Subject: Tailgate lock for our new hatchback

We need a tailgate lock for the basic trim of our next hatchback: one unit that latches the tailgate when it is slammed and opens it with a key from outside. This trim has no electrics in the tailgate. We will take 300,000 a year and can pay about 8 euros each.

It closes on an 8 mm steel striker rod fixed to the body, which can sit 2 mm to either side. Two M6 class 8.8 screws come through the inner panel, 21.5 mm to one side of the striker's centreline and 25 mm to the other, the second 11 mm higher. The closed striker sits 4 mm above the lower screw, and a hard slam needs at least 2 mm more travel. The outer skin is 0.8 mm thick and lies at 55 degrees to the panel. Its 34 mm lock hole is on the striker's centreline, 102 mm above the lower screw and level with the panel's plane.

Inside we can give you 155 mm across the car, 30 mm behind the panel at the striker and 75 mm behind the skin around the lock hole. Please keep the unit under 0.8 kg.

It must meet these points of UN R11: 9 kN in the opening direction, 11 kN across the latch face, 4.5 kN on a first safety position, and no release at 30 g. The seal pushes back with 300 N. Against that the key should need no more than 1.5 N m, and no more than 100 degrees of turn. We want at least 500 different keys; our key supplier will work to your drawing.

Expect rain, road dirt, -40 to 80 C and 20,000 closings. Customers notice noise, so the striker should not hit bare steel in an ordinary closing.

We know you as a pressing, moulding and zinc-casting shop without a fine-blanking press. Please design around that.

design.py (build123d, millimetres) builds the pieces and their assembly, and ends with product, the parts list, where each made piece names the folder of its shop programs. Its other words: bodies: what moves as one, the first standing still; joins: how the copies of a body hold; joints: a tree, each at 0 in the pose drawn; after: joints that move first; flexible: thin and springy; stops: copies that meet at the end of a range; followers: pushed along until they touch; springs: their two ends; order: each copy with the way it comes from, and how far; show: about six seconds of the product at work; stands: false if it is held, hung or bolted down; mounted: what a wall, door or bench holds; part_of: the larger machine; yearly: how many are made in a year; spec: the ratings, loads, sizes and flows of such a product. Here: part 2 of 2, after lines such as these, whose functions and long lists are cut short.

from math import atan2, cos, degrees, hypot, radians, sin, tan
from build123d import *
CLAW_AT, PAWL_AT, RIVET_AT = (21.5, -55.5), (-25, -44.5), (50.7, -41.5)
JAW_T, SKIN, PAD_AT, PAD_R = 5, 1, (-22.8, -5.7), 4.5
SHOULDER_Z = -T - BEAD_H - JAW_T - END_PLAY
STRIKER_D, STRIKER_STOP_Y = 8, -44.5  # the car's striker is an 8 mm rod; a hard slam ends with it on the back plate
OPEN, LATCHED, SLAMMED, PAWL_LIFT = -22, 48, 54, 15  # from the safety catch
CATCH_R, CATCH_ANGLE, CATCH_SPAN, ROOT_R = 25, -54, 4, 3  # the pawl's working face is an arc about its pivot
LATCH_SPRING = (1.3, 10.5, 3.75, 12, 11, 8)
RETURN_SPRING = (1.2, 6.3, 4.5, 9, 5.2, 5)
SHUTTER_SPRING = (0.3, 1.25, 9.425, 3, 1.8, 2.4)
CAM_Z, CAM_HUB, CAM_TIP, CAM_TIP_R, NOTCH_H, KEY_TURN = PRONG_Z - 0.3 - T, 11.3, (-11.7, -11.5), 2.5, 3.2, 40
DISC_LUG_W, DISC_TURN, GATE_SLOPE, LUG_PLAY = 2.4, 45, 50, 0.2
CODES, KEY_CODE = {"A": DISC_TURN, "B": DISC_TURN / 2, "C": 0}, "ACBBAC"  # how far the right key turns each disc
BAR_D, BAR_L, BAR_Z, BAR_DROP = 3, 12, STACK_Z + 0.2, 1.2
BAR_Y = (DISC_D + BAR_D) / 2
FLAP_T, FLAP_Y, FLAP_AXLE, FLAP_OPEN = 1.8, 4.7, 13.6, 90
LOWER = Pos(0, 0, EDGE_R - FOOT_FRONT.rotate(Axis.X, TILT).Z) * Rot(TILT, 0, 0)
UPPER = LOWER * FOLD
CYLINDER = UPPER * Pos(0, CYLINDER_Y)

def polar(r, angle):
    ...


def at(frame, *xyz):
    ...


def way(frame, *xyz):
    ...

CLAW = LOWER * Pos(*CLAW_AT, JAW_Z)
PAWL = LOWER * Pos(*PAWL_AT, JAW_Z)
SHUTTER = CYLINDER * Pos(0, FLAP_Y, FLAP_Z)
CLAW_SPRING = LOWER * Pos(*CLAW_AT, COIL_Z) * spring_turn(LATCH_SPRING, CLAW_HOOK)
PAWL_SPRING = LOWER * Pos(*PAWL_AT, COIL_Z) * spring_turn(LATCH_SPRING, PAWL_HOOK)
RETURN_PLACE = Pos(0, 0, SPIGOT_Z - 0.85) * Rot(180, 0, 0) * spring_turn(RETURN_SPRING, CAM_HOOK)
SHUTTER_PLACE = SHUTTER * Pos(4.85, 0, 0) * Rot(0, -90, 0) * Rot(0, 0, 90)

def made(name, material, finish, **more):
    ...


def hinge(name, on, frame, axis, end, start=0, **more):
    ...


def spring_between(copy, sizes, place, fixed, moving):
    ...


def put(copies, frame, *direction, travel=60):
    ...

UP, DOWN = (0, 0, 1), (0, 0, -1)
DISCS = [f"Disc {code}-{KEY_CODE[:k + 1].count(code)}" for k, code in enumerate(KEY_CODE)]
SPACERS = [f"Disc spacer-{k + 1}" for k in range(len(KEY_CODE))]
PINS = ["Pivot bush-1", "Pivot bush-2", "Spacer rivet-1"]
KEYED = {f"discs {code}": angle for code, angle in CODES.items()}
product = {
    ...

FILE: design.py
    "pieces": {
        **made("Base plate", "structural steel S355", "#b8a355 zinc steel"),
        **made("Back plate", "structural steel S355", "zinc steel"),
        **made("Housing", "PA6-GF30", "black plastic"),
        **made("Cover", "PP", "black plastic"),
        **made("Pivot bush", "bolt steel 23MnB4", "zinc steel", set=True),
        **made("Spacer rivet", "bolt steel 23MnB4", "zinc steel", set=True),
        **made("Claw", "alloy steel 42CrMo4", "zinc steel"),
        **made("Claw jacket", "TPU", "black plastic"),
        **made("Pawl", "alloy steel 42CrMo4", "blackened steel"),
        **made("Release lever", "structural steel S355", "zinc steel"),
        **made("Latch spring", "spring steel", "zinc steel", flexible=True),
        **made("Rubber stop", "rubber EPDM", "black rubber"),
        **made("Striker buffer", "rubber EPDM", "black rubber"),
        **made("Cylinder housing", "zinc", "#969c9c zinc", set=True),
        **made("Core", "zinc", "zinc"),
        **made("Disc A", "brass C260", "brass"),
        **made("Disc B", "brass C260", "brass"),
        **made("Disc C", "brass C260", "brass"),
        **made("Disc spacer", "stainless steel 304", "stainless steel"),
        **made("Stack spring", "stainless steel 304", "stainless steel"),
        **made("Key guide", "acetal (POM)", "black plastic"),
        **made("Shutter", "zinc", "nickel"),
        **made("Shutter spring", "stainless spring steel 301", "stainless steel", flexible=True),
        **made("Keyway cap", "stainless steel 304", "stainless steel", set=True),
        **made("Return spring", "stainless spring steel 301", "stainless steel", flexible=True),
        **made("Cam", "structural steel S355", "zinc steel"),
        **made("Sealing ring", "rubber EPDM", "black rubber"),
        **made("Bezel", "PA6", "black plastic"),
        "Locking bar": {"bought": "ISO2338 3x12", "material": "stainless steel 303", "finish": "stainless steel"},
        "Retaining clip": {"bought": "DIN6799 7", "flexible": True},
    },
    "bodies": {
        "frame": ["Base plate-1"],
        "claw": ["Claw-1", "Claw jacket-1"],
        "pawl": ["Pawl-1"],
        "lever": ["Release lever-1"],
        "core": ["Core-1", "Stack spring-1", *SPACERS, "Key guide-1", "Keyway cap-1", "Shutter spring-1", "Cam-1", "Retaining clip-1"],
        **{f"discs {code}": [d for d in DISCS if f" {code}-" in d] for code in CODES},  # each disc is free; only the key turns like ones together
        "bar": ["Locking bar-1"],
        "shutter": ["Shutter-1"],
    },
    "joins": [
        *[[pin, plate, "stake"] for pin in PINS for plate in ("Base plate-1", "Back plate-1")],
        ["Cylinder housing-1", "Base plate-1", "stake"],
        *[[copy, "Housing-1", "press"] for copy in ("Rubber stop-1", "Rubber stop-2", "Striker buffer-1")],
        ["Claw jacket-1", "Claw-1", "overmould"],
        ["Keyway cap-1", "Core-1", "crimp"],
        ["Cover-1", "Base plate-1", "snap"],
        ["Bezel-1", "Cylinder housing-1", "snap"],
    ],
    "joints": [
        hinge("claw", "frame", CLAW, DOWN, SLAMMED, OPEN, holds_by=["Pawl-1", "Claw-1"]),
        # Pawl and lever have no stop of their own when lifted: the cam's stop ends their travel
        hinge("pawl", "frame", PAWL, DOWN, PAWL_LIFT),
        hinge("lever", "frame", PAWL, DOWN, PAWL_LIFT),
        hinge("core", "frame", CYLINDER, UP, KEY_TURN, after={**KEYED, "bar": BAR_DROP}),
        *[hinge(f"discs {code}", "core", CYLINDER, UP, DISC_TURN, holds_by=[SPACERS[KEY_CODE.index(code)], f"Disc {code}-1"]) for code in CODES],
        {"name": "bar", "type": "slide", "on": "core", "moves": "bar", "at": at(CYLINDER, 0, BAR_Y, BAR_Z), "axis": way(CYLINDER, 0, -1, 0), "range": [0, BAR_DROP], "after": KEYED},
        hinge("shutter", "core", SHUTTER, (1, 0, 0), FLAP_OPEN),  # the key pushes it as far as it needs, to no stop
    ],
    "stops": [
        *[{"joint": "claw", "at": end, "between": ["Claw jacket-1", "Rubber stop-1"]} for end in (OPEN, SLAMMED)],
        {"joint": "pawl", "at": 0, "between": ["Pawl-1", "Rubber stop-2"]},
        *[{"joint": "core", "at": end, "between": ["Cam-1", "Cylinder housing-1"]} for end in (0, KEY_TURN)],
        *[{"joint": f"discs {code}", "at": end, "between": [f"Disc {code}-1", "Core-1"]} for code in CODES for end in (0, DISC_TURN)],
        {"joint": "shutter", "at": 0, "between": ["Shutter-1", "Keyway cap-1"]},
    ],
    "followers": [
        {"joint": "lever", "between": ["Release lever-1", "Cam-1"], "toward": -1},  # it has no spring: the pawl's tail pushes it back
        {"joint": "pawl", "between": ["Pawl-1", "Claw-1", "Release lever-1"], "toward": -1},
    ],
    "springs": [
        spring_between("Latch spring-1", LATCH_SPRING, CLAW_SPRING, "frame", "claw"),
        spring_between("Latch spring-2", LATCH_SPRING, PAWL_SPRING, "frame", "pawl"),
        spring_between("Return spring-1", RETURN_SPRING, CYLINDER * RETURN_PLACE, "frame", "core"),
        spring_between("Shutter spring-1", SHUTTER_SPRING, SHUTTER_PLACE, "core", "shutter"),
    ],
    "order": [
        {"put": ["Base plate-1"]},
        {"group": "flap", "steps": [{"put": ["Shutter-1"]}, put("Shutter spring-1", SHUTTER, 1, 0, 0, travel=15)]},
        {"group": "barrel", "steps": [
            {"put": ["Core-1"]},
            *[put(copy, CYLINDER, *UP) for pair in zip(DISCS, SPACERS) for copy in pair],
            *[put(copy, CYLINDER, *UP) for copy in ("Stack spring-1", "Key guide-1", "@flap", "Keyway cap-1")],
            put("Locking bar-1", CYLINDER, 0, 1, 0, travel=15)]},
        {"group": "cylinder", "steps": [  # finished and tried with its key before it meets the latch
            {"put": ["Cylinder housing-1"]},
            put("@barrel", CYLINDER, *UP, travel=70),
            *[put(copy, CYLINDER, *DOWN) for copy in ("Return spring-1", "Cam-1")],
            put("Retaining clip-1", CYLINDER, 1, 0, 0, travel=15)]},
        {"group": "jaw", "steps": [{"put": ["Claw-1"]}, put("Claw jacket-1", LOWER, *UP)]},
        {"group": "latch", "steps": [  # the pins stand riveted in the back plate, and all else drops over them; pawl and claw are turned to wind their springs
            {"put": ["Back plate-1"]},
            *[put(copies, LOWER, *UP) for copies in (", ".join(PINS), "Housing-1", "Rubber stop-1, Rubber stop-2, Striker buffer-1", "Latch spring-1, Latch spring-2", "Release lever-1", "Pawl-1", "@jaw")]]},
        put("@latch", LOWER, *DOWN),
        put("@cylinder", CYLINDER, *UP),
        put("Cover-1", UPPER, *DOWN),
        *[put(copy, CYLINDER, *UP) for copy in ("Sealing ring-1", "Bezel-1")],  # on the car, the tailgate's skin comes between them
    ],
    "show": [
        {"move": {"claw": LATCHED}, "seconds": 1},
        {"move": {"shutter": FLAP_OPEN}, "seconds": 0.5},
        {"move": KEYED, "seconds": 0.6},
        {"move": {"bar": BAR_DROP}, "seconds": 0.2},
        {"move": {"core": KEY_TURN}, "seconds": 0.9},
        {"move": {"claw": OPEN}, "seconds": 0.5},
        {"move": {"core": 0}, "seconds": 0.7},
        {"move": {"bar": 0}, "seconds": 0.2},
        {"move": dict.fromkeys(KEYED, 0), "seconds": 0.6},
        {"move": {"shutter": 0}, "seconds": 0.4},
        {"move": {"claw": 0}, "seconds": 0.6},
    ],
    "spec": {
        "mates": [["Pivot bush-1", "M6"], ["Pivot bush-2", "M6"], ["Claw jacket-1", f"striker {STRIKER_D}"]],
        "work": [{"drive": "core", "by": "finger", "out": "pawl", "travel": 14, "newtons": 1000}],  # at 300 N of seal load; the fingers hold the bow of the car's key, not the core
        "loads": [
            {"joint": "core", "newton_metres": 1.5},
            # Crash loads of UN R11, under which a latch may bend but not open: on the safety catch, in the opening direction and across the face
            *[{"on": "Claw-1", "newtons": 4500, "way": way(LOWER, *pull), "at": at(CLAW, -CLAW_AT[0], -22, JAW_T / 2)} for pull in ((0, -1, 0), DOWN)],
            # Fully latched: 11 kN across the face go into the bush's shoulder; 9 kN on the hook put 6.2 kN on the pawl and less on the bush, both stated higher
            {"on": "Pivot bush-1", "newtons": 11000, "way": way(LOWER, *DOWN), "at": at(LOWER, *CLAW_AT, SHOULDER_Z)},
            {"on": "Pivot bush-1", "newtons": 9000, "way": way(LOWER, 0, -1, 0), "at": at(CLAW, 0, 0, JAW_T / 2)},
            {"on": "Pawl-1", "newtons": 7000, "way": way(LOWER, *polar(1, CATCH_ANGLE), 0), "at": at(PAWL, *polar(CATCH_R, CATCH_ANGLE), JAW_T / 2)},
        ],
    },
    "stands": False,
    "mounted": ["Pivot bush-1", "Pivot bush-2"],
    "part_of": "car tailgate",
}
